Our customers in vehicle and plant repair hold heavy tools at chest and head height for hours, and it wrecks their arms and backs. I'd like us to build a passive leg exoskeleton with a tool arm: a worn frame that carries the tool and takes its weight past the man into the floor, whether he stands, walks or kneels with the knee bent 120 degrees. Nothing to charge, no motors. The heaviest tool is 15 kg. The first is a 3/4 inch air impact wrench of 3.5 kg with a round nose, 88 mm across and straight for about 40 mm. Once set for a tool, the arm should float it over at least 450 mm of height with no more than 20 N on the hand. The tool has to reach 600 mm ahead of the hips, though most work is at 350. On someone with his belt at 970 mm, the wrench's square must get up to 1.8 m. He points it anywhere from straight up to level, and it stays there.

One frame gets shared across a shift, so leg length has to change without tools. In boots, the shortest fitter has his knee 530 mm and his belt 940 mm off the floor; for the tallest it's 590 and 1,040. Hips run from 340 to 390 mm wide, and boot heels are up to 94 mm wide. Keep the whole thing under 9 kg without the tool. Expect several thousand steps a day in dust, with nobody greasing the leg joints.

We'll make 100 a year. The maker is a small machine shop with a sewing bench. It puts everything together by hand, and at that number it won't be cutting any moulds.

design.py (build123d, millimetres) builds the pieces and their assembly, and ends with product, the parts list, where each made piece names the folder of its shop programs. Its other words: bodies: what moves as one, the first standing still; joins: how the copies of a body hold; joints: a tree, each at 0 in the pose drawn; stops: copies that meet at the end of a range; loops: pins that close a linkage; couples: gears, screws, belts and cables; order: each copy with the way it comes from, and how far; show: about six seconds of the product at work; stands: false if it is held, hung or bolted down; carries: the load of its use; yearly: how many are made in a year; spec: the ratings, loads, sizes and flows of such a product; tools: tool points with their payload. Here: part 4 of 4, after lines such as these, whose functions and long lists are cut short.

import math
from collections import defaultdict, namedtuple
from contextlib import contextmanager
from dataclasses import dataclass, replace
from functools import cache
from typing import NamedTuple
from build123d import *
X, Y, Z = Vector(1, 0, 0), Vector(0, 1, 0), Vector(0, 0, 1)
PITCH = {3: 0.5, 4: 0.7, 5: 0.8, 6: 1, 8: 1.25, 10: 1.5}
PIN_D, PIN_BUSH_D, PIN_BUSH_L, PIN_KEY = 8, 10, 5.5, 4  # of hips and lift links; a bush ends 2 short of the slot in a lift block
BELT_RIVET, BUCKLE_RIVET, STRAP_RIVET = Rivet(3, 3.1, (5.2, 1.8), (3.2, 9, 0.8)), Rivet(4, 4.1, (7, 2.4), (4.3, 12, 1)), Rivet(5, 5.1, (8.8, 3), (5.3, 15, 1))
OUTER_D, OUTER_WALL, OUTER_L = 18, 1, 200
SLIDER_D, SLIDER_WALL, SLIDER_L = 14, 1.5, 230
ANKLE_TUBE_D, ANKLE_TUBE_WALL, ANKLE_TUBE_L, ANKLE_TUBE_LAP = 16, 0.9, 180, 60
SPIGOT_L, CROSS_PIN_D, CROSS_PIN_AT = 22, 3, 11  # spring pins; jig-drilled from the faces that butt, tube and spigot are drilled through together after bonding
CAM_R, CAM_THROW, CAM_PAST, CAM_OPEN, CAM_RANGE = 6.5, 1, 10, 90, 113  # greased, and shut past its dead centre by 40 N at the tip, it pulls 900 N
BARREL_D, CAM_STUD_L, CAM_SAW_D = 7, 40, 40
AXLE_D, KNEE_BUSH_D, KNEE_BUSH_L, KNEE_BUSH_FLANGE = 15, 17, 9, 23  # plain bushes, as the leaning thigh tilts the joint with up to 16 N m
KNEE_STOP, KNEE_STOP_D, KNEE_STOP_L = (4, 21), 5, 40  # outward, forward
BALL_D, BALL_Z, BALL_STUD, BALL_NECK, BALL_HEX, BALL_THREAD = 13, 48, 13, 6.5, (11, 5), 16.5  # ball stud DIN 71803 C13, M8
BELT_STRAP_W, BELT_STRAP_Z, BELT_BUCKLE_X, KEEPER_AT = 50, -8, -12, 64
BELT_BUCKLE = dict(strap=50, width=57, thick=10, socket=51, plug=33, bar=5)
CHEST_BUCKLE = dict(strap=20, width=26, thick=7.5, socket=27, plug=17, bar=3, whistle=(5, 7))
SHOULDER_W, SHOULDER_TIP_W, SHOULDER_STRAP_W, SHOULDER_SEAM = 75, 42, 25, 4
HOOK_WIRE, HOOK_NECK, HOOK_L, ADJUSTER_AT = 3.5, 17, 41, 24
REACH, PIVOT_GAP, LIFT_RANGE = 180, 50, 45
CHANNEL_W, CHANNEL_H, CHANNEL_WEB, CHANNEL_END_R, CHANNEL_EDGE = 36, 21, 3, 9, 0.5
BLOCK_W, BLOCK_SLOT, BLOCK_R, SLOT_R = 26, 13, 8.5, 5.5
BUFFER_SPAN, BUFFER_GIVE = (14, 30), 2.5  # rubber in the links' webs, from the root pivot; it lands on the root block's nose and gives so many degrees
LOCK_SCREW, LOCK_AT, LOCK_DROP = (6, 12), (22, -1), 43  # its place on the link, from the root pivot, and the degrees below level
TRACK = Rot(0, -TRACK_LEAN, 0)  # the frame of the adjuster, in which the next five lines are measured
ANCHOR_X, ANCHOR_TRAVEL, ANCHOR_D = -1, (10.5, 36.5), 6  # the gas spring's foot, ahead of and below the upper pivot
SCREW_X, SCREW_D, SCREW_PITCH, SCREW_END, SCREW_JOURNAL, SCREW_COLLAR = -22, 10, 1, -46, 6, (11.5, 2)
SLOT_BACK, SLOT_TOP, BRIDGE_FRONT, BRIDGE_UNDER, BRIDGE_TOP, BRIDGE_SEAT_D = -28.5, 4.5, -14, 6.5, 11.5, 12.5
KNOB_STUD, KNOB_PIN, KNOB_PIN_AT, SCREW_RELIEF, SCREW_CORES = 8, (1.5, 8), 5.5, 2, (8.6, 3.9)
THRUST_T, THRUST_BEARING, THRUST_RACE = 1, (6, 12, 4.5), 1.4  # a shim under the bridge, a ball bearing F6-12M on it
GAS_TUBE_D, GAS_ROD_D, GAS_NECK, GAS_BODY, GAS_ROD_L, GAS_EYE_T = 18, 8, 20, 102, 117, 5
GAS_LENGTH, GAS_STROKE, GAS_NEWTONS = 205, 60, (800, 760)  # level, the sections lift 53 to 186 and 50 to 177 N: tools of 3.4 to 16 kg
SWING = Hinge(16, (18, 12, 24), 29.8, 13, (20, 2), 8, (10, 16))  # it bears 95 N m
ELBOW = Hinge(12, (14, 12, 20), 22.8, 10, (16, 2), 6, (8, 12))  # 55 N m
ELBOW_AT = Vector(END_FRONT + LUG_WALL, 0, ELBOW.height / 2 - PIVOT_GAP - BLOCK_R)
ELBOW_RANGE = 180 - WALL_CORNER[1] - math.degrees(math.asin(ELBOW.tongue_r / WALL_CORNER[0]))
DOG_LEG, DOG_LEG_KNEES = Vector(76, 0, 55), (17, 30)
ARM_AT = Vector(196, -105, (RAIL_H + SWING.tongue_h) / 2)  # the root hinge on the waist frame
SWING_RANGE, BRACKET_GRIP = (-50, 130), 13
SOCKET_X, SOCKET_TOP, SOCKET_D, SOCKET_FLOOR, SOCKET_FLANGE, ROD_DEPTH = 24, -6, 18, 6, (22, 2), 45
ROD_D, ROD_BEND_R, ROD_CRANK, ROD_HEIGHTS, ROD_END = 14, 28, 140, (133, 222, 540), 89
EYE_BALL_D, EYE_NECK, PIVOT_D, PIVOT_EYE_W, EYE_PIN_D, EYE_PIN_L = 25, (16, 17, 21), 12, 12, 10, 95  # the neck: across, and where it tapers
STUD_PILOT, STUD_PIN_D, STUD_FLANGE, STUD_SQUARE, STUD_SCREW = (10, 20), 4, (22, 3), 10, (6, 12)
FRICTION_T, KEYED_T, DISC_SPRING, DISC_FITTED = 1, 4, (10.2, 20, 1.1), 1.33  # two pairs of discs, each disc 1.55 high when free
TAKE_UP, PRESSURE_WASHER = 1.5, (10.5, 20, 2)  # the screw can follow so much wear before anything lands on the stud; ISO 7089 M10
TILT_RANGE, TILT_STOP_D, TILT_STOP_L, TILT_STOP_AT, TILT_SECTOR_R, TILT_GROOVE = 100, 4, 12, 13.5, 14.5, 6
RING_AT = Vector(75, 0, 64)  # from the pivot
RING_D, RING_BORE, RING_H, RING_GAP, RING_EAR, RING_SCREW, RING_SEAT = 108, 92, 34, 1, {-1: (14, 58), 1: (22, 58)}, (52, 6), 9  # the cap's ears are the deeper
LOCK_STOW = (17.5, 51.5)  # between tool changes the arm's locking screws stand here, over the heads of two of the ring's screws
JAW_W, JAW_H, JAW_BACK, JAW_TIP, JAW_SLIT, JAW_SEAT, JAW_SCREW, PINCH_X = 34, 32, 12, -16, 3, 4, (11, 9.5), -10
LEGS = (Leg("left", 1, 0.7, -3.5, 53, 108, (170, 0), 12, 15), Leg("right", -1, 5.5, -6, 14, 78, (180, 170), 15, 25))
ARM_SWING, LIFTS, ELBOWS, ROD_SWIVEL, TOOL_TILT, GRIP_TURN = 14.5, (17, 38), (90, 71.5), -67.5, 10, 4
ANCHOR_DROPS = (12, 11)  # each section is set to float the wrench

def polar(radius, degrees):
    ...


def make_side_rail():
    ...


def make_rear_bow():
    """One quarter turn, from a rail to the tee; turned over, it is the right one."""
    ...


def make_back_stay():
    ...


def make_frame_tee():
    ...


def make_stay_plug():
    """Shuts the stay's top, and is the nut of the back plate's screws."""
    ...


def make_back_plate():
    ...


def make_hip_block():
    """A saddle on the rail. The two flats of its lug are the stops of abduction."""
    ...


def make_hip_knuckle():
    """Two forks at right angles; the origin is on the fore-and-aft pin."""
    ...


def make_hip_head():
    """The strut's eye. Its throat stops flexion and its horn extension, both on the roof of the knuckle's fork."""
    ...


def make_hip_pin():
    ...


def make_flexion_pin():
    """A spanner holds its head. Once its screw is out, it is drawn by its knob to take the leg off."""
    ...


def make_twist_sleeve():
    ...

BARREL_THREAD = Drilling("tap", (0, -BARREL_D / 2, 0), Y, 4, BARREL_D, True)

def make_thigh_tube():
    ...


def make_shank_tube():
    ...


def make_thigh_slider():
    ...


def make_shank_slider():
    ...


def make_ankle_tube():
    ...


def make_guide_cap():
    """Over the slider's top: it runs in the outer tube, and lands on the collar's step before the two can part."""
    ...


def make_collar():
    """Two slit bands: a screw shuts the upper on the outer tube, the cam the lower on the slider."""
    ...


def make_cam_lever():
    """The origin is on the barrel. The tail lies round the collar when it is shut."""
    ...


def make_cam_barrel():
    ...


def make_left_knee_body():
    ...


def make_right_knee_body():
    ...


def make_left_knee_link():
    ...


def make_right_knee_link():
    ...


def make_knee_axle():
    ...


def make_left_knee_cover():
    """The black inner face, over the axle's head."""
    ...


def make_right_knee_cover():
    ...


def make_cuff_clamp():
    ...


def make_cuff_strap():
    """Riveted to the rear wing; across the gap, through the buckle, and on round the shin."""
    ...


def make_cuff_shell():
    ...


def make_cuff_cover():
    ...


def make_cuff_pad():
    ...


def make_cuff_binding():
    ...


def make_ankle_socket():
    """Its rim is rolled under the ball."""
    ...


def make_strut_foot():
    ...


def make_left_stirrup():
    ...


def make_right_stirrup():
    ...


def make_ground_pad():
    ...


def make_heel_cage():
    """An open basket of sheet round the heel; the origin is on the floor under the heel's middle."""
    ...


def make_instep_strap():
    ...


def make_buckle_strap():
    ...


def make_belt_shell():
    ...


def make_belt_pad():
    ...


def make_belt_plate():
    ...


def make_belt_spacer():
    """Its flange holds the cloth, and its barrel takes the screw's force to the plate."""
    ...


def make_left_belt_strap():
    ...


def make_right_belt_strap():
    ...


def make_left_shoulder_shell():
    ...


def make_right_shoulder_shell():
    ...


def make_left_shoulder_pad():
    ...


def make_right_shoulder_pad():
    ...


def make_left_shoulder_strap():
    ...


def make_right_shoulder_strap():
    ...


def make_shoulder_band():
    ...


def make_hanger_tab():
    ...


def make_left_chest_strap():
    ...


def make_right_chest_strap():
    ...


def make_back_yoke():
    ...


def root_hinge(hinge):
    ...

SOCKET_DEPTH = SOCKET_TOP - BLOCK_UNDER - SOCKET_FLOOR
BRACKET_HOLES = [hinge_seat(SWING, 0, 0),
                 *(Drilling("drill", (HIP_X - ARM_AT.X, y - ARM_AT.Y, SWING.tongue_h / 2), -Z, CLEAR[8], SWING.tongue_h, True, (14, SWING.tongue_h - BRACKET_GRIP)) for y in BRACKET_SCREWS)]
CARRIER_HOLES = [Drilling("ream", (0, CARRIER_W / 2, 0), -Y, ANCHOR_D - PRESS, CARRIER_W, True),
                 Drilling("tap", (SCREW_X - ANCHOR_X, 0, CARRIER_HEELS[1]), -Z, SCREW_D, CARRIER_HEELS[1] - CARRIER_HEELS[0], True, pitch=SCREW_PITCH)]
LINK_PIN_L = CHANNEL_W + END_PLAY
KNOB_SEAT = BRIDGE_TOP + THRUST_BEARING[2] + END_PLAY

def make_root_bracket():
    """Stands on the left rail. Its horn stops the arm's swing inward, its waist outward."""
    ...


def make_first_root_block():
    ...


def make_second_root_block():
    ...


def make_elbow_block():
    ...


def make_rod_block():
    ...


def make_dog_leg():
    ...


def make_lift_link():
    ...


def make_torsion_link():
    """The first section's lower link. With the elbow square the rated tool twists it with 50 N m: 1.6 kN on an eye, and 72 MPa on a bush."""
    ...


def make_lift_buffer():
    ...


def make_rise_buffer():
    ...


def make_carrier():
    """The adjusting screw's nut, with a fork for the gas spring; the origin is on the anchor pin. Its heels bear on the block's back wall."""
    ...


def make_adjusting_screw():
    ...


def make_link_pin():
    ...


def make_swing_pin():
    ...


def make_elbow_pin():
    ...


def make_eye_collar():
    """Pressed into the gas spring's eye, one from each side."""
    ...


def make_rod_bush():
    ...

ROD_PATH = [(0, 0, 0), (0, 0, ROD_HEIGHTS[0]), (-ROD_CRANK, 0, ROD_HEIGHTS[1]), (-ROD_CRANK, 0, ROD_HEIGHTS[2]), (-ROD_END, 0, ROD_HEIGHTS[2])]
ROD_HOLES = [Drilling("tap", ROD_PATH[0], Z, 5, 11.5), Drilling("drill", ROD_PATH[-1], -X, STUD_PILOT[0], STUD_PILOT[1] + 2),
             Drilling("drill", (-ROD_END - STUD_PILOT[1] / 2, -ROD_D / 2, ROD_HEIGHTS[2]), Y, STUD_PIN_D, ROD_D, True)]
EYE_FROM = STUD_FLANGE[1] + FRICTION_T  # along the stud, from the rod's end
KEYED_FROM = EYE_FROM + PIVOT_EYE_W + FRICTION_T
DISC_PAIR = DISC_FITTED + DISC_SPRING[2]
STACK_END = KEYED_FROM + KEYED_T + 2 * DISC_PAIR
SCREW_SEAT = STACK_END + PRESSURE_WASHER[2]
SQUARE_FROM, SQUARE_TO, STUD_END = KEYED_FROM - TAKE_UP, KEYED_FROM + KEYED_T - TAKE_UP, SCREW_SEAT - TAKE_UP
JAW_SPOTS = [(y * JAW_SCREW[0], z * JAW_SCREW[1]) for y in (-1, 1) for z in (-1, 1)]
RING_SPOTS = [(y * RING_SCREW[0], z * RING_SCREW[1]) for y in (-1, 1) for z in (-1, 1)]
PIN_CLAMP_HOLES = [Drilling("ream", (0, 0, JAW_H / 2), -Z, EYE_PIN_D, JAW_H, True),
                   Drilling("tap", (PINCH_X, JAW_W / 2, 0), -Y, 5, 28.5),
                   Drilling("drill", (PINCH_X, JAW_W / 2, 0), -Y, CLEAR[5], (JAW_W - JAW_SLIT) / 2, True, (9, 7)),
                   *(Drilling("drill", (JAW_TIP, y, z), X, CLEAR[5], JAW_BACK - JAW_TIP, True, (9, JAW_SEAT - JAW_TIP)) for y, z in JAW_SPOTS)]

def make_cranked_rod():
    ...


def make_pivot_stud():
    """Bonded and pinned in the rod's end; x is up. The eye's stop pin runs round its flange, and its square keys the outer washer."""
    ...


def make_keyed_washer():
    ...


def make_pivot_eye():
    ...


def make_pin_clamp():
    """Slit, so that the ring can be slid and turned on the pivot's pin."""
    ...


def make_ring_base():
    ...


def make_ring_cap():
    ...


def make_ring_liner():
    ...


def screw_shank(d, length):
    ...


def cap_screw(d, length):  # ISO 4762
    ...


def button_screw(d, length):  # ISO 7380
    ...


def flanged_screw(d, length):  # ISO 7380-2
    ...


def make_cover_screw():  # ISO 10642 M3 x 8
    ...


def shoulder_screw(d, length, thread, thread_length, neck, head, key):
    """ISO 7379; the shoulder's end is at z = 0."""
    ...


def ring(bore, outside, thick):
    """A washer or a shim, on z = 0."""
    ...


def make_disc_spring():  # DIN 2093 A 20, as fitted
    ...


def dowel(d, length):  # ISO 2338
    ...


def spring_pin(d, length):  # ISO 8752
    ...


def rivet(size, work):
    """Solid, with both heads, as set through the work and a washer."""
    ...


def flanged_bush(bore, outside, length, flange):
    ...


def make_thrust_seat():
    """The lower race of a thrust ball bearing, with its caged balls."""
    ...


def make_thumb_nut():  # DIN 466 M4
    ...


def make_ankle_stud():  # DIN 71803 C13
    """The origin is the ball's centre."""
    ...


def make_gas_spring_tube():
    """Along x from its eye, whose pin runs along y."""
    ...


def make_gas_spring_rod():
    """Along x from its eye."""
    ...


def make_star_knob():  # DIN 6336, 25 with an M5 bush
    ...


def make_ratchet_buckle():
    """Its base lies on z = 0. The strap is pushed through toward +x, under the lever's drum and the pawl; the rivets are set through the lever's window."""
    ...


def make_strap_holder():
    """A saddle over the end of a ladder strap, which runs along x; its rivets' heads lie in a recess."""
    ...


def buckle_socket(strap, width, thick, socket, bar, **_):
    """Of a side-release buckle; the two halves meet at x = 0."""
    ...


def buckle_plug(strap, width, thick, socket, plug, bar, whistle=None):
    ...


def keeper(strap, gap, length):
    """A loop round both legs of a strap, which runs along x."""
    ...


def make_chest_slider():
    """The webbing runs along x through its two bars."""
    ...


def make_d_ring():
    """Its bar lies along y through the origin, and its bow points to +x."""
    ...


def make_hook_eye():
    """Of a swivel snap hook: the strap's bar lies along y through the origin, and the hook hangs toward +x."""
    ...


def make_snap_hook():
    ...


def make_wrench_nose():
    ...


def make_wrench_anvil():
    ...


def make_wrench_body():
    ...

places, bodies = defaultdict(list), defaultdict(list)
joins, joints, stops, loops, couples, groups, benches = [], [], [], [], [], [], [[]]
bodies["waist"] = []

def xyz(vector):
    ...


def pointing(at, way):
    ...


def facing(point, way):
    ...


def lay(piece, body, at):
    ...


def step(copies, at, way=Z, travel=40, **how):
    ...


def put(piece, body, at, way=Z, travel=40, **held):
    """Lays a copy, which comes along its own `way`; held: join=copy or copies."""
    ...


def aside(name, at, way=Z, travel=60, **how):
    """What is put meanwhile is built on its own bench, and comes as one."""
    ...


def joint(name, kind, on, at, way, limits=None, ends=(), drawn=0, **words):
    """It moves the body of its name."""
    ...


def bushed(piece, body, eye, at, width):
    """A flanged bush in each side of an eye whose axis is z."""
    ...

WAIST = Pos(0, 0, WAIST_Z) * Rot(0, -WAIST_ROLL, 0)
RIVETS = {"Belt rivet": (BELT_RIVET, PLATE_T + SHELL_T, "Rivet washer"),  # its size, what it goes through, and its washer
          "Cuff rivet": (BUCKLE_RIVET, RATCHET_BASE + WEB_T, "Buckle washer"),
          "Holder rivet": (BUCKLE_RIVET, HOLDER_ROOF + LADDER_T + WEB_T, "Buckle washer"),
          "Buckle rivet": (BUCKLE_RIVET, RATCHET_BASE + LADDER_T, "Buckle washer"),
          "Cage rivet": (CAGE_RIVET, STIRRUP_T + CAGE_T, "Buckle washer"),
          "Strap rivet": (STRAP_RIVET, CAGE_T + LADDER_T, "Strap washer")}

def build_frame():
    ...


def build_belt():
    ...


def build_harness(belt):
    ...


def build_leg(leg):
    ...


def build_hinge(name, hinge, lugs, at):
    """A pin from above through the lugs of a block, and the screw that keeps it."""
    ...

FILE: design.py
def build_section(n, root, on, end_piece, lower_piece):
    """A parallelogram with its gas spring and lift adjuster. Returns the frame of its far block, and both blocks."""
    upper, lower, end, knob, anchor, gas_rod, gas = (f"{name} {n}" for name in ("lift", "lower link", "end block", "lift knob", "anchor", "gas rod", "gas spring"))
    which, lift, setting = ("First", "Second")[n - 1], LIFTS[n - 1], ANCHOR_DROPS[n - 1]
    reach, drop, track = polar(REACH, lift), Pos(0, 0, -PIVOT_GAP), root * TRACK
    far, foot, screw_at = root * Pos(reach.X, 0, reach.Y), track * Pos(ANCHOR_X, 0, -setting), track * Pos(SCREW_X, 0, 0)
    strut = (foot.inverse() * far).position
    along = foot * Rot(0, -math.degrees(math.atan2(strut.Z, strut.X)), 0)
    block = put(f"{which} root block", on, root)
    with aside(f"adjuster {n}", track, -Z, 90):
        screw = put("Adjusting screw", knob, screw_at)
        carrier = put("Carrier", anchor, foot, -Z, 50)
        put("Thrust shim", on, screw_at * Pos(0, 0, BRIDGE_UNDER - THRUST_T), travel=25)
    bearing = screw_at * Pos(0, 0, BRIDGE_TOP)
    step([lay("Thrust bearing seat", on, bearing), lay("Thrust bearing race", knob, bearing * Pos(0, 0, THRUST_BEARING[2] - THRUST_RACE))], bearing, travel=20)
    put("Lift knob", knob, screw_at * Pos(0, 0, KNOB_SEAT), travel=15)
    put("Knob pin", knob, screw_at * facing((0, -KNOB_PIN[1] / 2, KNOB_SEAT + KNOB_PIN_AT), -Y), travel=15, press=screw)
    # The spring is pinned in at its free length, 203 to 207, with the anchor wound down and the links raised 47 to 56.5 degrees; the rise buffer goes in last
    with aside(f"gas spring {n}", along, X, 40):
        eye = along * Pos(strut.length, 0, 0)
        spring = [lay(f"{which} gas spring rod", gas_rod, along), lay(f"{which} gas spring tube", gas, eye * Rot(0, 0, 180))]  # rod down, so that its oil damps the rise
        step(spring, along)
        for way in (1, -1):
            put("Eye collar", gas, eye * facing(Y * (way * GAS_EYE_T / 2), Y * way), travel=10, press=spring[1])
    pin = put("Anchor pin", anchor, foot * facing(Y * (-BLOCK_W / 2), Y), -Z, 30, press=carrier)
    far_block = put(end_piece, end, far, X, 30)
    for eye, body, at in ((block, on, root), (block, on, root * drop), (far_block, end, far), (far_block, end, far * drop)):
        bushed("Link bush", body, eye, at * facing((0, 0, 0), Y), BLOCK_W)
    over, under = (root * offset * Rot(0, -lift, 0) * Pos(REACH / 2, 0, 0) * Rot(flip, 0, 0) for offset, flip in ((Pos(), 0), (drop, 180)))
    with aside(upper, over, Z, 30):
        channel = put("Lift link", upper, over)
        buffers = [put("Lift buffer", upper, over, -Z, 25, glue=channel)]
    channel = put(lower_piece, lower, under, Z, 30)
    for link, at in ((upper, root), (upper, far), (lower, root * drop), (lower, far * drop)):
        put("Link pin", link, at * facing(Y * (CHANNEL_W / 2), Y), travel=CHANNEL_W + 5)
        put("Pin screw, thread lock", link, at * facing(Y * (CHANNEL_W / 2 - LINK_PIN_L), -Y), travel=15)
    way_out = [X * 10, -Z * 9.5, X * 20, -Z * 9.5] if lower_piece == "Torsion link" else [X * 30, -Z * 19]  # from under the nose, over the floor and the flange
    buffers.append(put("Rise buffer", lower, under, path=[pointing(under, move) for move in (*way_out, Y * CHANNEL_W)], glue=channel))

    joint(upper, "hinge", on, root, -Y, (-LIFT_RANGE - BUFFER_GIVE, LIFT_RANGE + BUFFER_GIVE), [(buffer, block) for buffer in buffers], lift, holds_by="hand")  # the gas spring holds it and the hand guides it
    joint(end, "hinge", upper, far, -Y)
    joint(lower, "hinge", on, root * drop, -Y)
    joint(knob, "hinge", on, screw_at, Z, [travel * 360 / SCREW_PITCH for travel in ANCHOR_TRAVEL], drawn=setting * 360 / SCREW_PITCH,
          holds_by=[screw, carrier], after={upper: -lift})  # greased, it turns at any lift: with 0.2 N m when level, 0.6 N m when raised and about 1.3 N m when locked down
    joint(anchor, "slide", on, foot, -Z, ANCHOR_TRAVEL, [(pin, block)] * 2, setting)
    joint(gas_rod, "hinge", anchor, foot, -Y)
    joint(gas, "slide", gas_rod, along, X, (GAS_LENGTH - GAS_STROKE, GAS_LENGTH), drawn=strut.length)
    loops.extend({"between": pair, "at": xyz(at.position), "axis": pointing(at, Y)} for pair, at in (([lower, end], far * drop), ([gas, upper], far)))
    couples.append({"follows": anchor, "drive": knob, "ratio": SCREW_PITCH / 360, "between": [carrier, screw]})
    return far, block, far_block


def build_clamp(rod, rod_at):
    """The friction pivot on the rod's end, and the ring round the tool. Returns the ring's frame."""
    end = rod_at * Pos(ROD_PATH[-1])
    pivot, along = end * Pos(EYE_FROM + PIVOT_EYE_W / 2, 0, 0) * Rot(TOOL_TILT, 0, 0), end * Plane((0, 0, 0), Z, X).location
    centre, jaws = pivot * Pos(RING_AT), pivot * Pos(0, 0, RING_AT.Z)
    stud = put("Pivot stud", "rod swivel", along, travel=STUD_PILOT[1] + 5, glue=rod)
    put("Stud pin", "rod swivel", rod_at * facing(ROD_HOLES[2].at, -Y), travel=20, press=stud)
    washer = put("Friction washer", "rod swivel", along * Pos(0, 0, STUD_FLANGE[1]), travel=STUD_END)
    with aside("pivot eye", pivot, X, STUD_END + 5):
        eye = put("Pivot eye", "tool tilt", pivot)
        stop = put("Tilt stop", "tool tilt", pivot * facing((-PIVOT_EYE_W / 2 - EYE_FROM, 0, TILT_STOP_AT), X), -Z, 15, press=eye)
    put("Friction washer", "rod swivel", along * Pos(0, 0, KEYED_FROM - FRICTION_T), travel=15)
    put("Keyed washer", "rod swivel", along * Pos(0, 0, KEYED_FROM), travel=15)
    for way, out in ((-1, DISC_SPRING[2]), (-1, 0), (1, 0), (1, DISC_SPRING[2])):  # two nested pairs, rim to rim
        put("Disc spring", "rod swivel", along * facing(Z * (STACK_END - DISC_PAIR + way * out), Z * way), Z * way, 10)
    put("Pressure washer", "rod swivel", along * Pos(0, 0, STACK_END), travel=10)
    put("Pivot screw, locking patch", "rod swivel", along * Pos(0, 0, SCREW_SEAT), travel=20)
    with aside("ring", jaws, Z, 60):
        base = put("Ring base", "tool tilt", centre)
        liners = [put("Ring liner", "tool tilt", centre * Rot(0, 0, 180), -X, 50, glue=base)]
        clamp = put("Pin clamp", "tool tilt", jaws, -X, 20)
        for y, z in JAW_SPOTS:
            put("Ring screw, thread lock", "tool tilt", jaws * facing((JAW_SEAT, y, z), -X), travel=45)
        put("Ring screw, thread lock", "tool tilt", jaws * facing((PINCH_X, JAW_W / 2 - PIN_CLAMP_HOLES[2].head[1], 0), Y), travel=35)
    with aside("wrench", centre, X, 70):  # to change it, both sections are first held down by their locking screws
        tool = [lay(f"Wrench {part}", "tool tilt", centre * Rot(0, 0, GRIP_TURN)) for part in ("nose", "anvil", "body")]
        step(tool, centre)
    with aside("ring cap", centre, X, 60):
        cap = put("Ring cap", "tool tilt", centre)
        liners.append(put("Ring liner", "tool tilt", centre, -X, 50, glue=cap))
    for y, z in RING_SPOTS:
        put("Ring screw, thread lock", "tool tilt", centre * facing((RING_SEAT, y, z), X), travel=25)
    for way in (1, -1):
        put("Locking screw, locking patch", "tool tilt", centre * Pos(LOCK_STOW[0], way * LOCK_STOW[1], RING_H / 2), travel=20)
    joins.extend([[clamp, eye, "clamp"], *([liner, tool[0], "clamp"] for liner in liners)])
    joint("tool tilt", "hinge", "rod swivel", pivot, X, (-TILT_RANGE, TILT_RANGE), [(stop, stud)] * 2, TOOL_TILT, holds_by=[washer, eye])
    return centre


def build_bracket(mount):
    with aside("root bracket", mount, X):
        bracket = put("Root bracket", "waist", mount)
        bushed("Swing bush", "waist", bracket, mount, SWING.tongue_h)
    for hole in BRACKET_HOLES[1:]:
        put("Bracket screw, thread lock", "waist", mount * Pos(hole.at) * Pos(0, 0, -hole.head[1]), travel=60)
    return bracket


def build_arm(bracket, mount):
    swing = mount * Rot(0, 0, ARM_SWING - 90)
    with aside("first section", swing, X, 40):
        far, first_block, elbow_block = build_section(1, swing * Pos(-root_hinge(SWING)), "arm swing", "Elbow block", "Torsion link")
    build_hinge("Swing", SWING, "arm swing", swing)
    elbow = far * Pos(ELBOW_AT)
    low = elbow * Rot(0, 0, ELBOWS[0])
    high = low * Pos(DOG_LEG) * Rot(0, 0, ELBOWS[1])
    with aside("dog-leg", low, X, 40):
        dog_leg = put("Dog-leg", "lower elbow", low)
        for at in (low, high):
            bushed("Elbow bush", "lower elbow", dog_leg, at, ELBOW.tongue_h)
    build_hinge("Elbow", ELBOW, "end block 1", elbow)
    with aside("second section", high, X, 40):
        far, second_block, rod_block = build_section(2, high * Pos(-root_hinge(ELBOW)), "upper elbow", "Rod block", "Lift link")
    build_hinge("Elbow", ELBOW, "upper elbow", high)
    socket = far * Pos(SOCKET_X, 0, SOCKET_TOP)
    rod_at = socket * Pos(0, 0, SOCKET_FLANGE[1] - ROD_DEPTH) * Rot(0, 0, ROD_SWIVEL)
    put("Rod bush", "end block 2", socket, travel=SOCKET_DEPTH + 5, press=rod_block)
    rod = put("Cranked rod", "rod swivel", rod_at, travel=ROD_DEPTH + 5)
    put("Rod screw, thread lock", "rod swivel", rod_at * Rot(180, 0, 0), travel=25)
    joint("arm swing", "hinge", "waist", mount, Z, SWING_RANGE, [(first_block, bracket)] * 2, ARM_SWING, holds_by="hand")
    joint("lower elbow", "hinge", "end block 1", elbow, Z, (-ELBOW_RANGE, ELBOW_RANGE), [(dog_leg, elbow_block)] * 2, ELBOWS[0], holds_by="hand")
    joint("upper elbow", "hinge", "lower elbow", high, Z, (-ELBOW_RANGE, ELBOW_RANGE), [(second_block, dog_leg)] * 2, ELBOWS[1], holds_by="hand")
    joint("rod swivel", "hinge", "end block 2", rod_at, Z, holds_by="hand")
    return build_clamp(rod, rod_at)


build_frame()
BELT, BRACKET = build_belt(), build_bracket(WAIST * Pos(ARM_AT))
build_harness(BELT)
for side in LEGS:
    build_leg(side)
TOOL_AT = build_arm(BRACKET, WAIST * Pos(ARM_AT))

if __name__ == "__main__":
    assembly = Compound(children=[
        *[at * make_frame_tee() for at in places["Frame tee"]],  # Frame tee
        *[at * make_rear_bow() for at in places["Rear bow"]],  # Rear bow
        *[at * make_back_stay() for at in places["Back stay"]],  # Back stay
        *[at * make_stay_plug() for at in places["Stay plug"]],  # Stay plug
        *[at * make_back_plate() for at in places["Back plate"]],  # Back plate
        *[at * make_side_rail() for at in places["Side rail"]],  # Side rail
        *[at * make_hip_block() for at in places["Hip block"]],  # Hip block
        *[at * make_hip_knuckle() for at in places["Hip knuckle"]],  # Hip knuckle
        *[at * make_hip_head() for at in places["Hip head"]],  # Hip head
        *[at * make_hip_pin() for at in places["Hip pin"]],  # Hip pin
        *[at * make_flexion_pin() for at in places["Flexion pin"]],  # Flexion pin
        *[at * make_twist_sleeve() for at in places["Twist sleeve"]],  # Twist sleeve
        *[at * make_thigh_tube() for at in places["Thigh tube"]],  # Thigh tube
        *[at * make_shank_tube() for at in places["Shank tube"]],  # Shank tube
        *[at * make_thigh_slider() for at in places["Thigh slider"]],  # Thigh slider
        *[at * make_shank_slider() for at in places["Shank slider"]],  # Shank slider
        *[at * make_ankle_tube() for at in places["Ankle tube"]],  # Ankle tube
        *[at * make_guide_cap() for at in places["Guide cap"]],  # Guide cap
        *[at * make_collar() for at in places["Collar"]],  # Collar
        *[at * make_cam_lever() for at in places["Cam lever"]],  # Cam lever
        *[at * make_cam_barrel() for at in places["Cam barrel"]],  # Cam barrel
        *[at * make_left_knee_body() for at in places["Left knee body"]],  # Left knee body
        *[at * make_right_knee_body() for at in places["Right knee body"]],  # Right knee body
        *[at * make_left_knee_link() for at in places["Left knee link"]],  # Left knee link
        *[at * make_right_knee_link() for at in places["Right knee link"]],  # Right knee link
        *[at * make_knee_axle() for at in places["Knee axle"]],  # Knee axle
        *[at * make_left_knee_cover() for at in places["Left knee cover"]],  # Left knee cover
        *[at * make_right_knee_cover() for at in places["Right knee cover"]],  # Right knee cover
        *[at * make_cuff_clamp() for at in places["Cuff clamp"]],  # Cuff clamp
        *[at * make_cuff_shell() for at in places["Cuff shell"]],  # Cuff shell
        *[at * make_cuff_cover() for at in places["Cuff cover"]],  # Cuff cover
        *[at * make_cuff_pad() for at in places["Cuff pad"]],  # Cuff pad
        *[at * make_cuff_binding() for at in places["Cuff binding"]],  # Cuff binding
        *[at * make_cuff_strap() for at in places["Cuff strap"]],  # Cuff strap
        *[at * make_ankle_socket() for at in places["Ankle socket"]],  # Ankle socket
        *[at * make_strut_foot() for at in places["Strut foot"]],  # Strut foot
        *[at * make_left_stirrup() for at in places["Left stirrup"]],  # Left stirrup
        *[at * make_right_stirrup() for at in places["Right stirrup"]],  # Right stirrup
        *[at * make_ground_pad() for at in places["Ground pad"]],  # Ground pad
        *[at * make_heel_cage() for at in places["Heel cage"]],  # Heel cage
        *[at * make_instep_strap() for at in places["Instep strap"]],  # Instep strap
        *[at * make_buckle_strap() for at in places["Buckle strap"]],  # Buckle strap
        *[at * make_belt_shell() for at in places["Belt shell"]],  # Belt shell
        *[at * make_belt_pad() for at in places["Belt pad"]],  # Belt pad
        *[at * make_belt_plate() for at in places["Belt plate"]],  # Belt plate
        *[at * make_belt_spacer() for at in places["Belt spacer"]],  # Belt spacer
        *[at * make_left_belt_strap() for at in places["Left belt strap"]],  # Left belt strap
        *[at * make_right_belt_strap() for at in places["Right belt strap"]],  # Right belt strap
        *[at * make_back_yoke() for at in places["Back yoke"]],  # Back yoke
        *[at * make_left_shoulder_shell() for at in places["Left shoulder shell"]],  # Left shoulder shell
        *[at * make_right_shoulder_shell() for at in places["Right shoulder shell"]],  # Right shoulder shell
        *[at * make_left_shoulder_pad() for at in places["Left shoulder pad"]],  # Left shoulder pad
        *[at * make_right_shoulder_pad() for at in places["Right shoulder pad"]],  # Right shoulder pad
        *[at * make_left_shoulder_strap() for at in places["Left shoulder strap"]],  # Left shoulder strap
        *[at * make_right_shoulder_strap() for at in places["Right shoulder strap"]],  # Right shoulder strap
        *[at * make_left_chest_strap() for at in places["Left chest strap"]],  # Left chest strap
        *[at * make_right_chest_strap() for at in places["Right chest strap"]],  # Right chest strap
        *[at * make_shoulder_band() for at in places["Shoulder band"]],  # Shoulder band
        *[at * make_hanger_tab() for at in places["Hanger tab"]],  # Hanger tab
        *[at * make_root_bracket() for at in places["Root bracket"]],  # Root bracket
        *[at * make_first_root_block() for at in places["First root block"]],  # First root block
        *[at * make_second_root_block() for at in places["Second root block"]],  # Second root block
        *[at * make_elbow_block() for at in places["Elbow block"]],  # Elbow block
        *[at * make_rod_block() for at in places["Rod block"]],  # Rod block
        *[at * make_dog_leg() for at in places["Dog-leg"]],  # Dog-leg
        *[at * make_lift_link() for at in places["Lift link"]],  # Lift link
        *[at * make_torsion_link() for at in places["Torsion link"]],  # Torsion link
        *[at * make_lift_buffer() for at in places["Lift buffer"]],  # Lift buffer
        *[at * make_rise_buffer() for at in places["Rise buffer"]],  # Rise buffer
        *[at * make_carrier() for at in places["Carrier"]],  # Carrier
        *[at * make_adjusting_screw() for at in places["Adjusting screw"]],  # Adjusting screw
        *[at * make_link_pin() for at in places["Link pin"]],  # Link pin
        *[at * make_swing_pin() for at in places["Swing pin"]],  # Swing pin
        *[at * make_elbow_pin() for at in places["Elbow pin"]],  # Elbow pin
        *[at * make_eye_collar() for at in places["Eye collar"]],  # Eye collar
        *[at * make_rod_bush() for at in places["Rod bush"]],  # Rod bush
        *[at * make_cranked_rod() for at in places["Cranked rod"]],  # Cranked rod
        *[at * make_pivot_stud() for at in places["Pivot stud"]],  # Pivot stud
        *[at * make_pivot_eye() for at in places["Pivot eye"]],  # Pivot eye
        *[at * make_keyed_washer() for at in places["Keyed washer"]],  # Keyed washer
        *[at * make_pin_clamp() for at in places["Pin clamp"]],  # Pin clamp
        *[at * make_ring_base() for at in places["Ring base"]],  # Ring base
        *[at * make_ring_cap() for at in places["Ring cap"]],  # Ring cap
        *[at * make_ring_liner() for at in places["Ring liner"]],  # Ring liner
        *[at * button_screw(5, 12) for at in places["Frame screw, thread lock"]],  # Frame screw, thread lock
        *[at * button_screw(5, 16) for at in places["Back screw, thread lock"]],  # Back screw, thread lock
        *[at * flanged_screw(5, 10) for at in places["Pin screw, thread lock"]],  # Pin screw, thread lock
        *[at * button_screw(8, 12) for at in places["Journal screw, thread lock"]],  # Journal screw, thread lock
        *[at * button_screw(8, 16) for at in places["Knee screw, thread lock"]],  # Knee screw, thread lock
        *[at * make_cover_screw() for at in places["Cover screw"]],  # Cover screw
        *[at * cap_screw(4, 20) for at in places["Collar screw"]],  # Collar screw
        *[at * screw_shank(4, CAM_STUD_L) for at in places["Cam stud, thread lock"]],  # Cam stud, thread lock
        *[at * make_thumb_nut() for at in places["Thumb nut"]],  # Thumb nut
        *[at * cap_screw(4, 16) for at in places["Cuff clamp screw"]],  # Cuff clamp screw
        *[at * button_screw(4, 8) for at in places["Cuff screw"]],  # Cuff screw
        *[at * button_screw(4, 12) for at in places["Foot screw, thread lock"]],  # Foot screw, thread lock
        *[at * cap_screw(8, 30) for at in places["Bracket screw, thread lock"]],  # Bracket screw, thread lock
        *[at * flanged_screw(*SWING.screw) for at in places["Swing screw, thread lock"]],  # Swing screw, thread lock
        *[at * flanged_screw(*ELBOW.screw) for at in places["Elbow screw, thread lock"]],  # Elbow screw, thread lock
        *[at * cap_screw(5, 20) for at in places["Ring screw, thread lock"]],  # Ring screw, thread lock
        *[at * cap_screw(*LOCK_SCREW) for at in places["Locking screw, locking patch"]],  # Locking screw, locking patch
        *[at * shoulder_screw(6, 10, 5, 9.5, (3.86, 2.4), (10, 4.5), 3) for at in places["Rod screw, thread lock"]],  # Rod screw, thread lock
        *[at * flanged_screw(*STUD_SCREW) for at in places["Pivot screw, locking patch"]],  # Pivot screw, locking patch
        *[at * make_disc_spring() for at in places["Disc spring"]],  # Disc spring
        *[at * ring(PIVOT_D + 0.1, STUD_FLANGE[0], FRICTION_T) for at in places["Friction washer"]],  # Friction washer
        *[at * ring(SCREW_JOURNAL + 0.1, 12, THRUST_T) for at in places["Thrust shim"]],  # Thrust shim
        *[at * make_thrust_seat() for at in places["Thrust bearing seat"]],  # Thrust bearing seat
        *[at * ring(*THRUST_BEARING[:2], THRUST_RACE) for at in places["Thrust bearing race"]],  # Thrust bearing race
        *[at * ring(*PRESSURE_WASHER) for at in places["Pressure washer"]],  # Pressure washer
        *[at * ring(*BELT_RIVET.washer) for at in places["Rivet washer"]],  # Rivet washer
        *[at * ring(*BUCKLE_RIVET.washer) for at in places["Buckle washer"]],  # Buckle washer
        *[at * ring(*STRAP_RIVET.washer) for at in places["Strap washer"]],  # Strap washer

        *[at * spring_pin(CROSS_PIN_D, SLIDER_D) for at in places["Slider pin"]],  # Slider pin
        *[at * spring_pin(CROSS_PIN_D, OUTER_D) for at in places["Shank pin"]],  # Shank pin
        *[at * spring_pin(CROSS_PIN_D, ANKLE_TUBE_D) for at in places["Ankle tube pin"]],  # Ankle tube pin
        *[at * spring_pin(STUD_PIN_D, ROD_D) for at in places["Stud pin"]],  # Stud pin
        *[at * dowel(KNEE_STOP_D, KNEE_STOP_L) for at in places["Knee stop"]],  # Knee stop
        *[at * dowel(TILT_STOP_D, TILT_STOP_L) for at in places["Tilt stop"]],  # Tilt stop
        *[at * dowel(ANCHOR_D, BLOCK_W) for at in places["Anchor pin"]],  # Anchor pin
        *[at * spring_pin(*KNOB_PIN) for at in places["Knob pin"]],  # Knob pin
        *[at * rivet(*RIVETS["Belt rivet"][:2]) for at in places["Belt rivet"]],  # Belt rivet
        *[at * rivet(*RIVETS["Cuff rivet"][:2]) for at in places["Cuff rivet"]],  # Cuff rivet
        *[at * rivet(*RIVETS["Holder rivet"][:2]) for at in places["Holder rivet"]],  # Holder rivet
        *[at * rivet(*RIVETS["Cage rivet"][:2]) for at in places["Cage rivet"]],  # Cage rivet
        *[at * rivet(*RIVETS["Strap rivet"][:2]) for at in places["Strap rivet"]],  # Strap rivet
        *[at * rivet(*RIVETS["Buckle rivet"][:2]) for at in places["Buckle rivet"]],  # Buckle rivet
        *[at * flanged_bush(PIN_D, PIN_BUSH_D, PIN_BUSH_L, 15) for at in places["Hip bush"]],  # Hip bush
        *[at * flanged_bush(PIN_D, PIN_BUSH_D, PIN_BUSH_L, 15) for at in places["Link bush"]],  # Link bush
        *[at * flanged_bush(AXLE_D, KNEE_BUSH_D, KNEE_BUSH_L, KNEE_BUSH_FLANGE) for at in places["Knee bush"]],  # Knee bush
        *[at * flanged_bush(SWING.d, *SWING.bush) for at in places["Swing bush"]],  # Swing bush
        *[at * flanged_bush(ELBOW.d, *ELBOW.bush) for at in places["Elbow bush"]],  # Elbow bush
        *[at * make_ankle_stud() for at in places["Ankle stud, thread lock"]],  # Ankle stud, thread lock
        *[at * make_gas_spring_tube() for at in places["First gas spring tube"]],  # First gas spring tube
        *[at * make_gas_spring_tube() for at in places["Second gas spring tube"]],  # Second gas spring tube
        *[at * make_gas_spring_rod() for at in places["First gas spring rod"]],  # First gas spring rod
        *[at * make_gas_spring_rod() for at in places["Second gas spring rod"]],  # Second gas spring rod
        *[at * make_star_knob() for at in places["Lift knob"]],  # Lift knob
        *[at * make_ratchet_buckle() for at in places["Ratchet buckle"]],  # Ratchet buckle
        *[at * make_strap_holder() for at in places["Strap holder"]],  # Strap holder
        *[at * buckle_socket(**BELT_BUCKLE) for at in places["Belt buckle socket"]],  # Belt buckle socket
        *[at * buckle_plug(**BELT_BUCKLE) for at in places["Belt buckle plug"]],  # Belt buckle plug
        *[at * buckle_socket(**CHEST_BUCKLE) for at in places["Chest buckle socket"]],  # Chest buckle socket
        *[at * buckle_plug(**CHEST_BUCKLE) for at in places["Chest buckle plug"]],  # Chest buckle plug
        *[at * keeper(BELT_STRAP_W, BELT_BUCKLE["bar"], 20) for at in places["Belt keeper"]],  # Belt keeper
        *[at * keeper(SHOULDER_STRAP_W, HOOK_WIRE, 30) for at in places["Strap adjuster"]],  # Strap adjuster
        *[at * make_chest_slider() for at in places["Chest slider"]],  # Chest slider
        *[at * make_d_ring() for at in places["D-ring"]],  # D-ring
        *[at * make_hook_eye() for at in places["Snap hook eye"]],  # Snap hook eye
        *[at * make_snap_hook() for at in places["Snap hook"]],  # Snap hook
        *[at * make_wrench_nose() for at in places["Wrench nose"]],  # Wrench nose
        *[at * make_wrench_anvil() for at in places["Wrench anvil"]],  # Wrench anvil
        *[at * make_wrench_body() for at in places["Wrench body"]],  # Wrench body
    ])


def made(material, finish, *threads):
    return {"material": material, "finish": finish, **({"threads": list(threads)} if threads else {})}


def unit(name, material, finish, grams, *threads, **words):
    return {"bought": name, **made(material, finish, *threads), "grams": grams, **words}


def thread(male, d, start, end, pitch=None):
    return {"male": male, "d": d, "pitch": pitch or PITCH[d], "from": xyz(start), "to": xyz(end)}


def tapped(hole):
    return thread(False, hole.d, hole.at, Vector(hole.at) + hole.into * hole.depth, hole.thread)


def flanged(d, length, grams):
    return unit(f"flanged button head screw ISO 7380-2 M{d} x {length}, 10.9", TOUGH, "zinc steel", grams, thread(True, d, (0, 0, 0), Z * -length))


def slotted(d, length, kilonewtons, grams):
    return unit(f"slotted spring pin ISO 8752 {d} x {length}, heavy duty, {kilonewtons} kN", "spring steel", "blackened steel", grams, flexible=True)


ALLOY, STRONG_ALLOY, BENDING_ALLOY, STAINLESS, TOUGH = "aluminium 6061-T6", "aluminium 7075-T6", "aluminium 5052-H32", "stainless steel 303", "alloy steel 42CrMo4"
BRIGHT, BLACK, GUNMETAL, UMBER = "aluminium", "#1b1b1d anodised", "#3a3b40 anodised", "#3a3234 anodised"
POWDER, CLOTH, NYLON = "#1b1b1d paint", "#1c1c1e fabric", "black plastic"
GAS_SPRINGS = [f"gas spring {GAS_ROD_D}/{GAS_TUBE_D} with flat eyes {GAS_EYE_T} thick, stroke {GAS_STROKE}, length {GAS_LENGTH}, {newtons} N" for newtons in GAS_NEWTONS]
THRUST, SNAP_HOOK = "miniature thrust ball bearing F6-12M, 6 x 12 x 4.5", "swivel snap hook for 25 mm webbing"
LADDER = "moulded saw-tooth ladder strap 19 x 3.5, 4 mm pitch, for the ratchet buckle"
WRENCH, LINED = "air impact wrench, 3/4 inch drive", "mild steel strip with sintered bronze and PTFE lining"
pieces = {
    "Frame tee": made(STRONG_ALLOY, BLACK),
    "Rear bow": made(ALLOY, BRIGHT),
    "Back stay": made(ALLOY, BLACK),
    "Stay plug": made(ALLOY, BLACK),
    "Back plate": made(ALLOY, BLACK),
    "Side rail": made(ALLOY, BLACK),
    "Hip block": made(STRONG_ALLOY, BRIGHT),
    "Hip knuckle": made(STRONG_ALLOY, BRIGHT),
    "Hip head": made(STRONG_ALLOY, BRIGHT),
    "Hip pin": made(STAINLESS, "stainless steel"),
    "Flexion pin": made(TOUGH, "blackened steel"),
    "Twist sleeve": made("phosphor bronze", "bronze"),
    "Thigh tube": made(STRONG_ALLOY, BLACK),
    "Shank tube": made(STRONG_ALLOY, BLACK),
    "Thigh slider": made(STRONG_ALLOY, BLACK),
    "Shank slider": made(STRONG_ALLOY, BRIGHT),
    "Ankle tube": made(STRONG_ALLOY, BLACK),
    "Guide cap": made("phosphor bronze", "bronze"),
    "Collar": made(ALLOY, BLACK),
    "Cam lever": made(STRONG_ALLOY, BLACK),
    "Cam barrel": made("brass C360", "brass", tapped(BARREL_THREAD)),
    "Left knee body": made(STRONG_ALLOY, BRIGHT),
    "Right knee body": made(STRONG_ALLOY, BRIGHT),
    "Left knee link": made(STRONG_ALLOY, BRIGHT),
    "Right knee link": made(STRONG_ALLOY, BRIGHT),
    "Knee axle": made(TOUGH, "nickel"),
    "Left knee cover": made("PA12", NYLON),
    "Right knee cover": made("PA12", NYLON),
    "Cuff clamp": made(ALLOY, BLACK),
    "Cuff shell": made("ABS", "#a89c88 plastic"),
    "Cuff cover": made("fabric", "#55524e fabric"),
    "Cuff pad": made("foam", "#3c3a38 fabric"),
    "Cuff binding": made("fabric", "#55524e fabric"),
    "Cuff strap": unit(f"{LADDER}, 215 long", "TPU", NYLON, 16),
    "Ankle socket": {**made("stainless steel 304", "stainless steel"), "set": True},
    "Strut foot": made(ALLOY, BLACK),
    "Left stirrup": made(BENDING_ALLOY, POWDER),
    "Right stirrup": made(BENDING_ALLOY, POWDER),
    "Ground pad": made("rubber", "black rubber"),
    "Heel cage": made(STRONG_ALLOY, BLACK),
    "Instep strap": unit(f"{LADDER}, 250 long", "TPU", NYLON, 19),
    "Buckle strap": unit("moulded tongue strap 19 x 3.5 for a ratchet buckle, 70 long", "TPU", NYLON, 5),
    "Belt shell": made("fabric", CLOTH),
    "Belt pad": made("foam", CLOTH),
    "Belt plate": made(ALLOY, BLACK),
    "Belt spacer": made(ALLOY, BRIGHT),
    "Left belt strap": made("fabric", CLOTH),
    "Right belt strap": made("fabric", CLOTH),
    "Back yoke": made("fabric", CLOTH),
    "Left shoulder shell": made("fabric", CLOTH),
    "Right shoulder shell": made("fabric", CLOTH),
    "Left shoulder pad": made("foam", CLOTH),
    "Right shoulder pad": made("foam", CLOTH),
    "Left shoulder strap": made("fabric", CLOTH),
    "Right shoulder strap": made("fabric", CLOTH),
    "Left chest strap": made("fabric", CLOTH),
    "Right chest strap": made("fabric", CLOTH),
    "Shoulder band": made("fabric", CLOTH),
    "Hanger tab": made("fabric", CLOTH),
    "Root bracket": made(STRONG_ALLOY, BLACK),
    "First root block": made(STRONG_ALLOY, BRIGHT),
    "Second root block": made(STRONG_ALLOY, BRIGHT),
    "Elbow block": made(STRONG_ALLOY, BRIGHT),
    "Rod block": made(STRONG_ALLOY, BRIGHT),
    "Dog-leg": made(STRONG_ALLOY, UMBER),
    "Lift link": made(STRONG_ALLOY, GUNMETAL),
    "Torsion link": made(STRONG_ALLOY, GUNMETAL),
    "Lift buffer": made("rubber", "black rubber"),
    "Carrier": made("brass C360", "brass", tapped(CARRIER_HOLES[1])),
    "Adjusting screw": made(TOUGH, "blackened steel", thread(True, SCREW_D, Z * (BRIDGE_UNDER - THRUST_T - SCREW_COLLAR[1]), Z * SCREW_END, SCREW_PITCH)),
    "Link pin": made(TOUGH, "nickel"),
    "Swing pin": made(TOUGH, "nickel"),
    "Elbow pin": made(TOUGH, "nickel"),
    "Eye collar": made("brass C360", "brass"),
    "Rod bush": made("acetal (POM)", NYLON),
    "Cranked rod": made("stainless steel 304", "stainless steel"),
    "Pivot stud": made(TOUGH, "blackened steel"),
    "Pivot eye": made(TOUGH, "blackened steel"),
    "Keyed washer": made("stainless steel 304", "stainless steel"),
    "Pin clamp": made(STRONG_ALLOY, UMBER),
    "Ring base": made(ALLOY, BRIGHT),
    "Ring cap": made(ALLOY, BRIGHT),
    "Ring liner": made("rubber", "black rubber"),
    "Rise buffer": made("rubber", "black rubber"),
    "Frame screw, thread lock": {"bought": "ISO7380 M5x12"},
    "Back screw, thread lock": {"bought": "ISO7380 M5x16"},
    "Pin screw, thread lock": flanged(5, 10, 2.4),
    "Journal screw, thread lock": {"bought": "ISO7380 M8x12"},
    "Knee screw, thread lock": {"bought": "ISO7380 M8x16"},
    "Cover screw": {"bought": "ISO10642 M3x8", "finish": "blackened steel"},
    "Collar screw": {"bought": "ISO4762 M4x20", "finish": "blackened steel"},
    "Cam stud, thread lock": {"bought": "ROD M4x40", "finish": "blackened steel"},
    "Thumb nut": {"bought": "DIN466 M4", "finish": "blackened steel"},
    "Cuff clamp screw": {"bought": "ISO4762 M4x16"},
    "Cuff screw": {"bought": "ISO7380 M4x8"},
    "Foot screw, thread lock": {"bought": "ISO7380 M4x12"},
    "Bracket screw, thread lock": {"bought": "ISO4762 M8x30"},
    "Swing screw, thread lock": flanged(*SWING.screw, 17.5),
    "Elbow screw, thread lock": flanged(*ELBOW.screw, 8.7),
    "Ring screw, thread lock": {"bought": "ISO4762 M5x20"},
    "Locking screw, locking patch": {"bought": "ISO4762 M6x12"},
    "Rod screw, thread lock": unit("shoulder screw ISO 7379 6 x 10, M5", TOUGH, "blackened steel", 6, thread(True, 5, Z * -2.4, Z * -9.5)),
    "Pivot screw, locking patch": flanged(*STUD_SCREW, 4.2),
    "Disc spring": unit("disc spring DIN 2093 A, 20 x 10.2 x 1.1, 1520 N", "spring steel 51CrV4", "blackened steel", 2),
    "Friction washer": unit("phenolic friction washer 12 x 22 x 1", "phenolic laminate", "#4a3020 plastic", 0.36),
    "Thrust shim": unit("shim washer DIN 988 6 x 12 x 1", "spring steel", "steel", 0.7),
    "Thrust bearing seat": unit(THRUST, "bearing steel 100Cr6", "steel", 1.3),
    "Thrust bearing race": unit(THRUST, "bearing steel 100Cr6", "steel", 0.9),
    "Pressure washer": {"bought": "ISO7089 M10", "finish": "blackened steel"},
    "Rivet washer": unit("large or penny washer ISO7093 M3, 9 x 0.8, zinc steel", "mild steel S235", "zinc steel", 0.35),
    "Buckle washer": unit("large or penny washer ISO7093 M4, 12 x 1, zinc steel", "mild steel S235", "zinc steel", 0.77),
    "Strap washer": unit("large or penny washer ISO7093 M5, 15 x 1, black zinc steel", "mild steel S235", "blackened steel", 1.2),
    "Slider pin": slotted(CROSS_PIN_D, SLIDER_D, 6.32, 0.46),
    "Shank pin": slotted(CROSS_PIN_D, OUTER_D, 6.32, 0.59),
    "Ankle tube pin": slotted(CROSS_PIN_D, ANKLE_TUBE_D, 6.32, 0.53),
    "Stud pin": slotted(STUD_PIN_D, ROD_D, 11.24, 0.82),
    "Knee stop": {"bought": "ISO2338 5x40"},
    "Tilt stop": unit("hardened dowel pin ISO 8734 4 x 12", "bearing steel 100Cr6", "steel", 1.2),
    "Anchor pin": unit("hardened dowel pin ISO 8734 6 x 26", "bearing steel 100Cr6", "steel", 5.7),
    "Knob pin": slotted(*KNOB_PIN, 1.58, 0.066),
    **{name: {"bought": f"RIVET {size.d}x{work + size.washer[2]:g}"} for name, (size, work, _) in RIVETS.items()},
    "Hip bush": unit("flanged composite bush 8 x 10 x 5.5, flange 15", LINED, "tin-plated steel", 1.9),
    "Link bush": unit("flanged composite bush 8 x 10 x 5.5, flange 15", LINED, "tin-plated steel", 1.9),
    "Knee bush": unit("flanged composite bush 15 x 17 x 9, flange 23", LINED, "tin-plated steel", 4.8),
    "Swing bush": unit("flanged composite bush 16 x 18 x 12, flange 24", LINED, "tin-plated steel", 6.3),
    "Elbow bush": unit("flanged composite bush 12 x 14 x 12, flange 20", LINED, "tin-plated steel", 4.9),
    "Ankle stud, thread lock": unit("hardened ball stud DIN 71803 C13, M8", "steel C45", "blackened steel", 19, thread(True, 8, Z * -BALL_STUD, Z * (-BALL_STUD - BALL_THREAD))),
    "First gas spring tube": unit(GAS_SPRINGS[0], "mild steel S235", "black paint", 80),
    "Second gas spring tube": unit(GAS_SPRINGS[1], "mild steel S235", "black paint", 80),
    "First gas spring rod": unit(GAS_SPRINGS[0], "steel C45", "chrome", 46),
    "Second gas spring rod": unit(GAS_SPRINGS[1], "steel C45", "chrome", 46),
    "Lift knob": unit("star knob 25, M5 threaded bush, DIN 6336", "PA6-GF30", NYLON, 5.8, thread(False, 5, (0, 0, 0), Z * 9)),
    "Ratchet buckle": unit("ratchet buckle for 19 mm ladder strap, 4 mm pitch", "PA6-GF30", NYLON, 9),
    "Strap holder": unit("strap holder for 19 mm ladder strap", "PA6-GF30", NYLON, 4),
    "Belt buckle socket": unit("side-release buckle 50 mm", "acetal (POM)", "#38383c plastic", 15),
    "Belt buckle plug": unit("side-release buckle 50 mm", "acetal (POM)", NYLON, 14),
    "Chest buckle socket": unit("side-release buckle 20 mm", "acetal (POM)", NYLON, 3),
    "Chest buckle plug": unit("side-release buckle 20 mm", "acetal (POM)", "#f0662c plastic", 2),
    "Belt keeper": unit("strap keeper clip 50 mm", "acetal (POM)", NYLON, 5),
    "Strap adjuster": unit("strap adjuster clip 25 mm", "acetal (POM)", NYLON, 4),
    "Chest slider": unit("chest strap slider clip 25 mm", "acetal (POM)", NYLON, 2.5),
    "D-ring": unit("welded D-ring 25 mm", "mild steel S235", "black paint", 5),
    "Snap hook eye": unit(SNAP_HOOK, "zinc", "black paint", 7),
    "Snap hook": unit(SNAP_HOOK, "zinc", "black paint", 6),
    "Wrench nose": unit(WRENCH, "aluminium A380", "#8e9094 paint", 1400, prop=True),
    "Wrench anvil": unit(WRENCH, TOUGH, "blackened steel", 95, prop=True),
    "Wrench body": unit(WRENCH, "PA6-GF30", NYLON, 2000, prop=True),
}
for name, piece in pieces.items():
    if "bought" not in piece:
        piece["folder"] = name.lower().replace(" ", "_").replace("-", "_").replace("shank_slider", "thigh_slider")

LEVERS, SLIDES = ([f"{leg.side} {strut} {name}" for leg in LEGS for strut in ("thigh", "shank")] for name in ("lever", "slide"))
LOWERED = {"lift 1": -45, "lift 2": -60, "arm swing": 30, "lower elbow": -50, "upper elbow": -70}
AIMED = {"tool tilt": 80, "rod swivel": 60}
RIGHT_STEP = {"right hip flexion": 70, "right knee": 80, "right hip abduction": 10, "right hip twist": -10, "right ankle.lean": 10}
LEFT_STEP = {"left hip flexion": 30, "left knee": 60, "left hip abduction": 10, "left hip twist": -30, "left ankle.lean": 10}

product = {
    "name": "Passive leg exoskeleton with tool arm",
    "yearly": 100,
    "pieces": pieces,
    "bodies": dict(bodies),
    "joins": joins,
    "joints": joints,
    "stops": stops,
    "loops": loops,
    "couples": couples,
    "order": [*groups, *benches[0]],
    "stands": False,  # it is worn: the legs take the weight to the floor, and back stay and belt the tipping moment
    "tools": [{"on": "Ring base-1", "at": xyz(TOOL_AT.position), "payload_kg": 15}],
    "carries": [{"on": ["Ring base-1"], "newtons": 150}],
    "spec": {"grams": 7800},
    "show": [
        {"move": dict.fromkeys(LEVERS, CAM_OPEN), "seconds": 0.3},
        {"move": dict.fromkeys(SLIDES, -20), "seconds": 0.4},
        {"move": dict.fromkeys(SLIDES, 0), "seconds": 0.4},
        {"move": dict.fromkeys(LEVERS, 0), "seconds": 0.3},
        {"move": LOWERED, "seconds": 1.2},
        {"move": AIMED, "seconds": 0.7},
        {"move": RIGHT_STEP, "seconds": 0.8},
        {"move": dict.fromkeys(RIGHT_STEP, 0), "seconds": 0.7},
        {"move": LEFT_STEP, "seconds": 0.7},
        {"move": dict.fromkeys(LEFT_STEP | AIMED, 0), "seconds": 0.7},
        {"move": dict.fromkeys(LOWERED, 0), "seconds": 1.2},
    ],
}
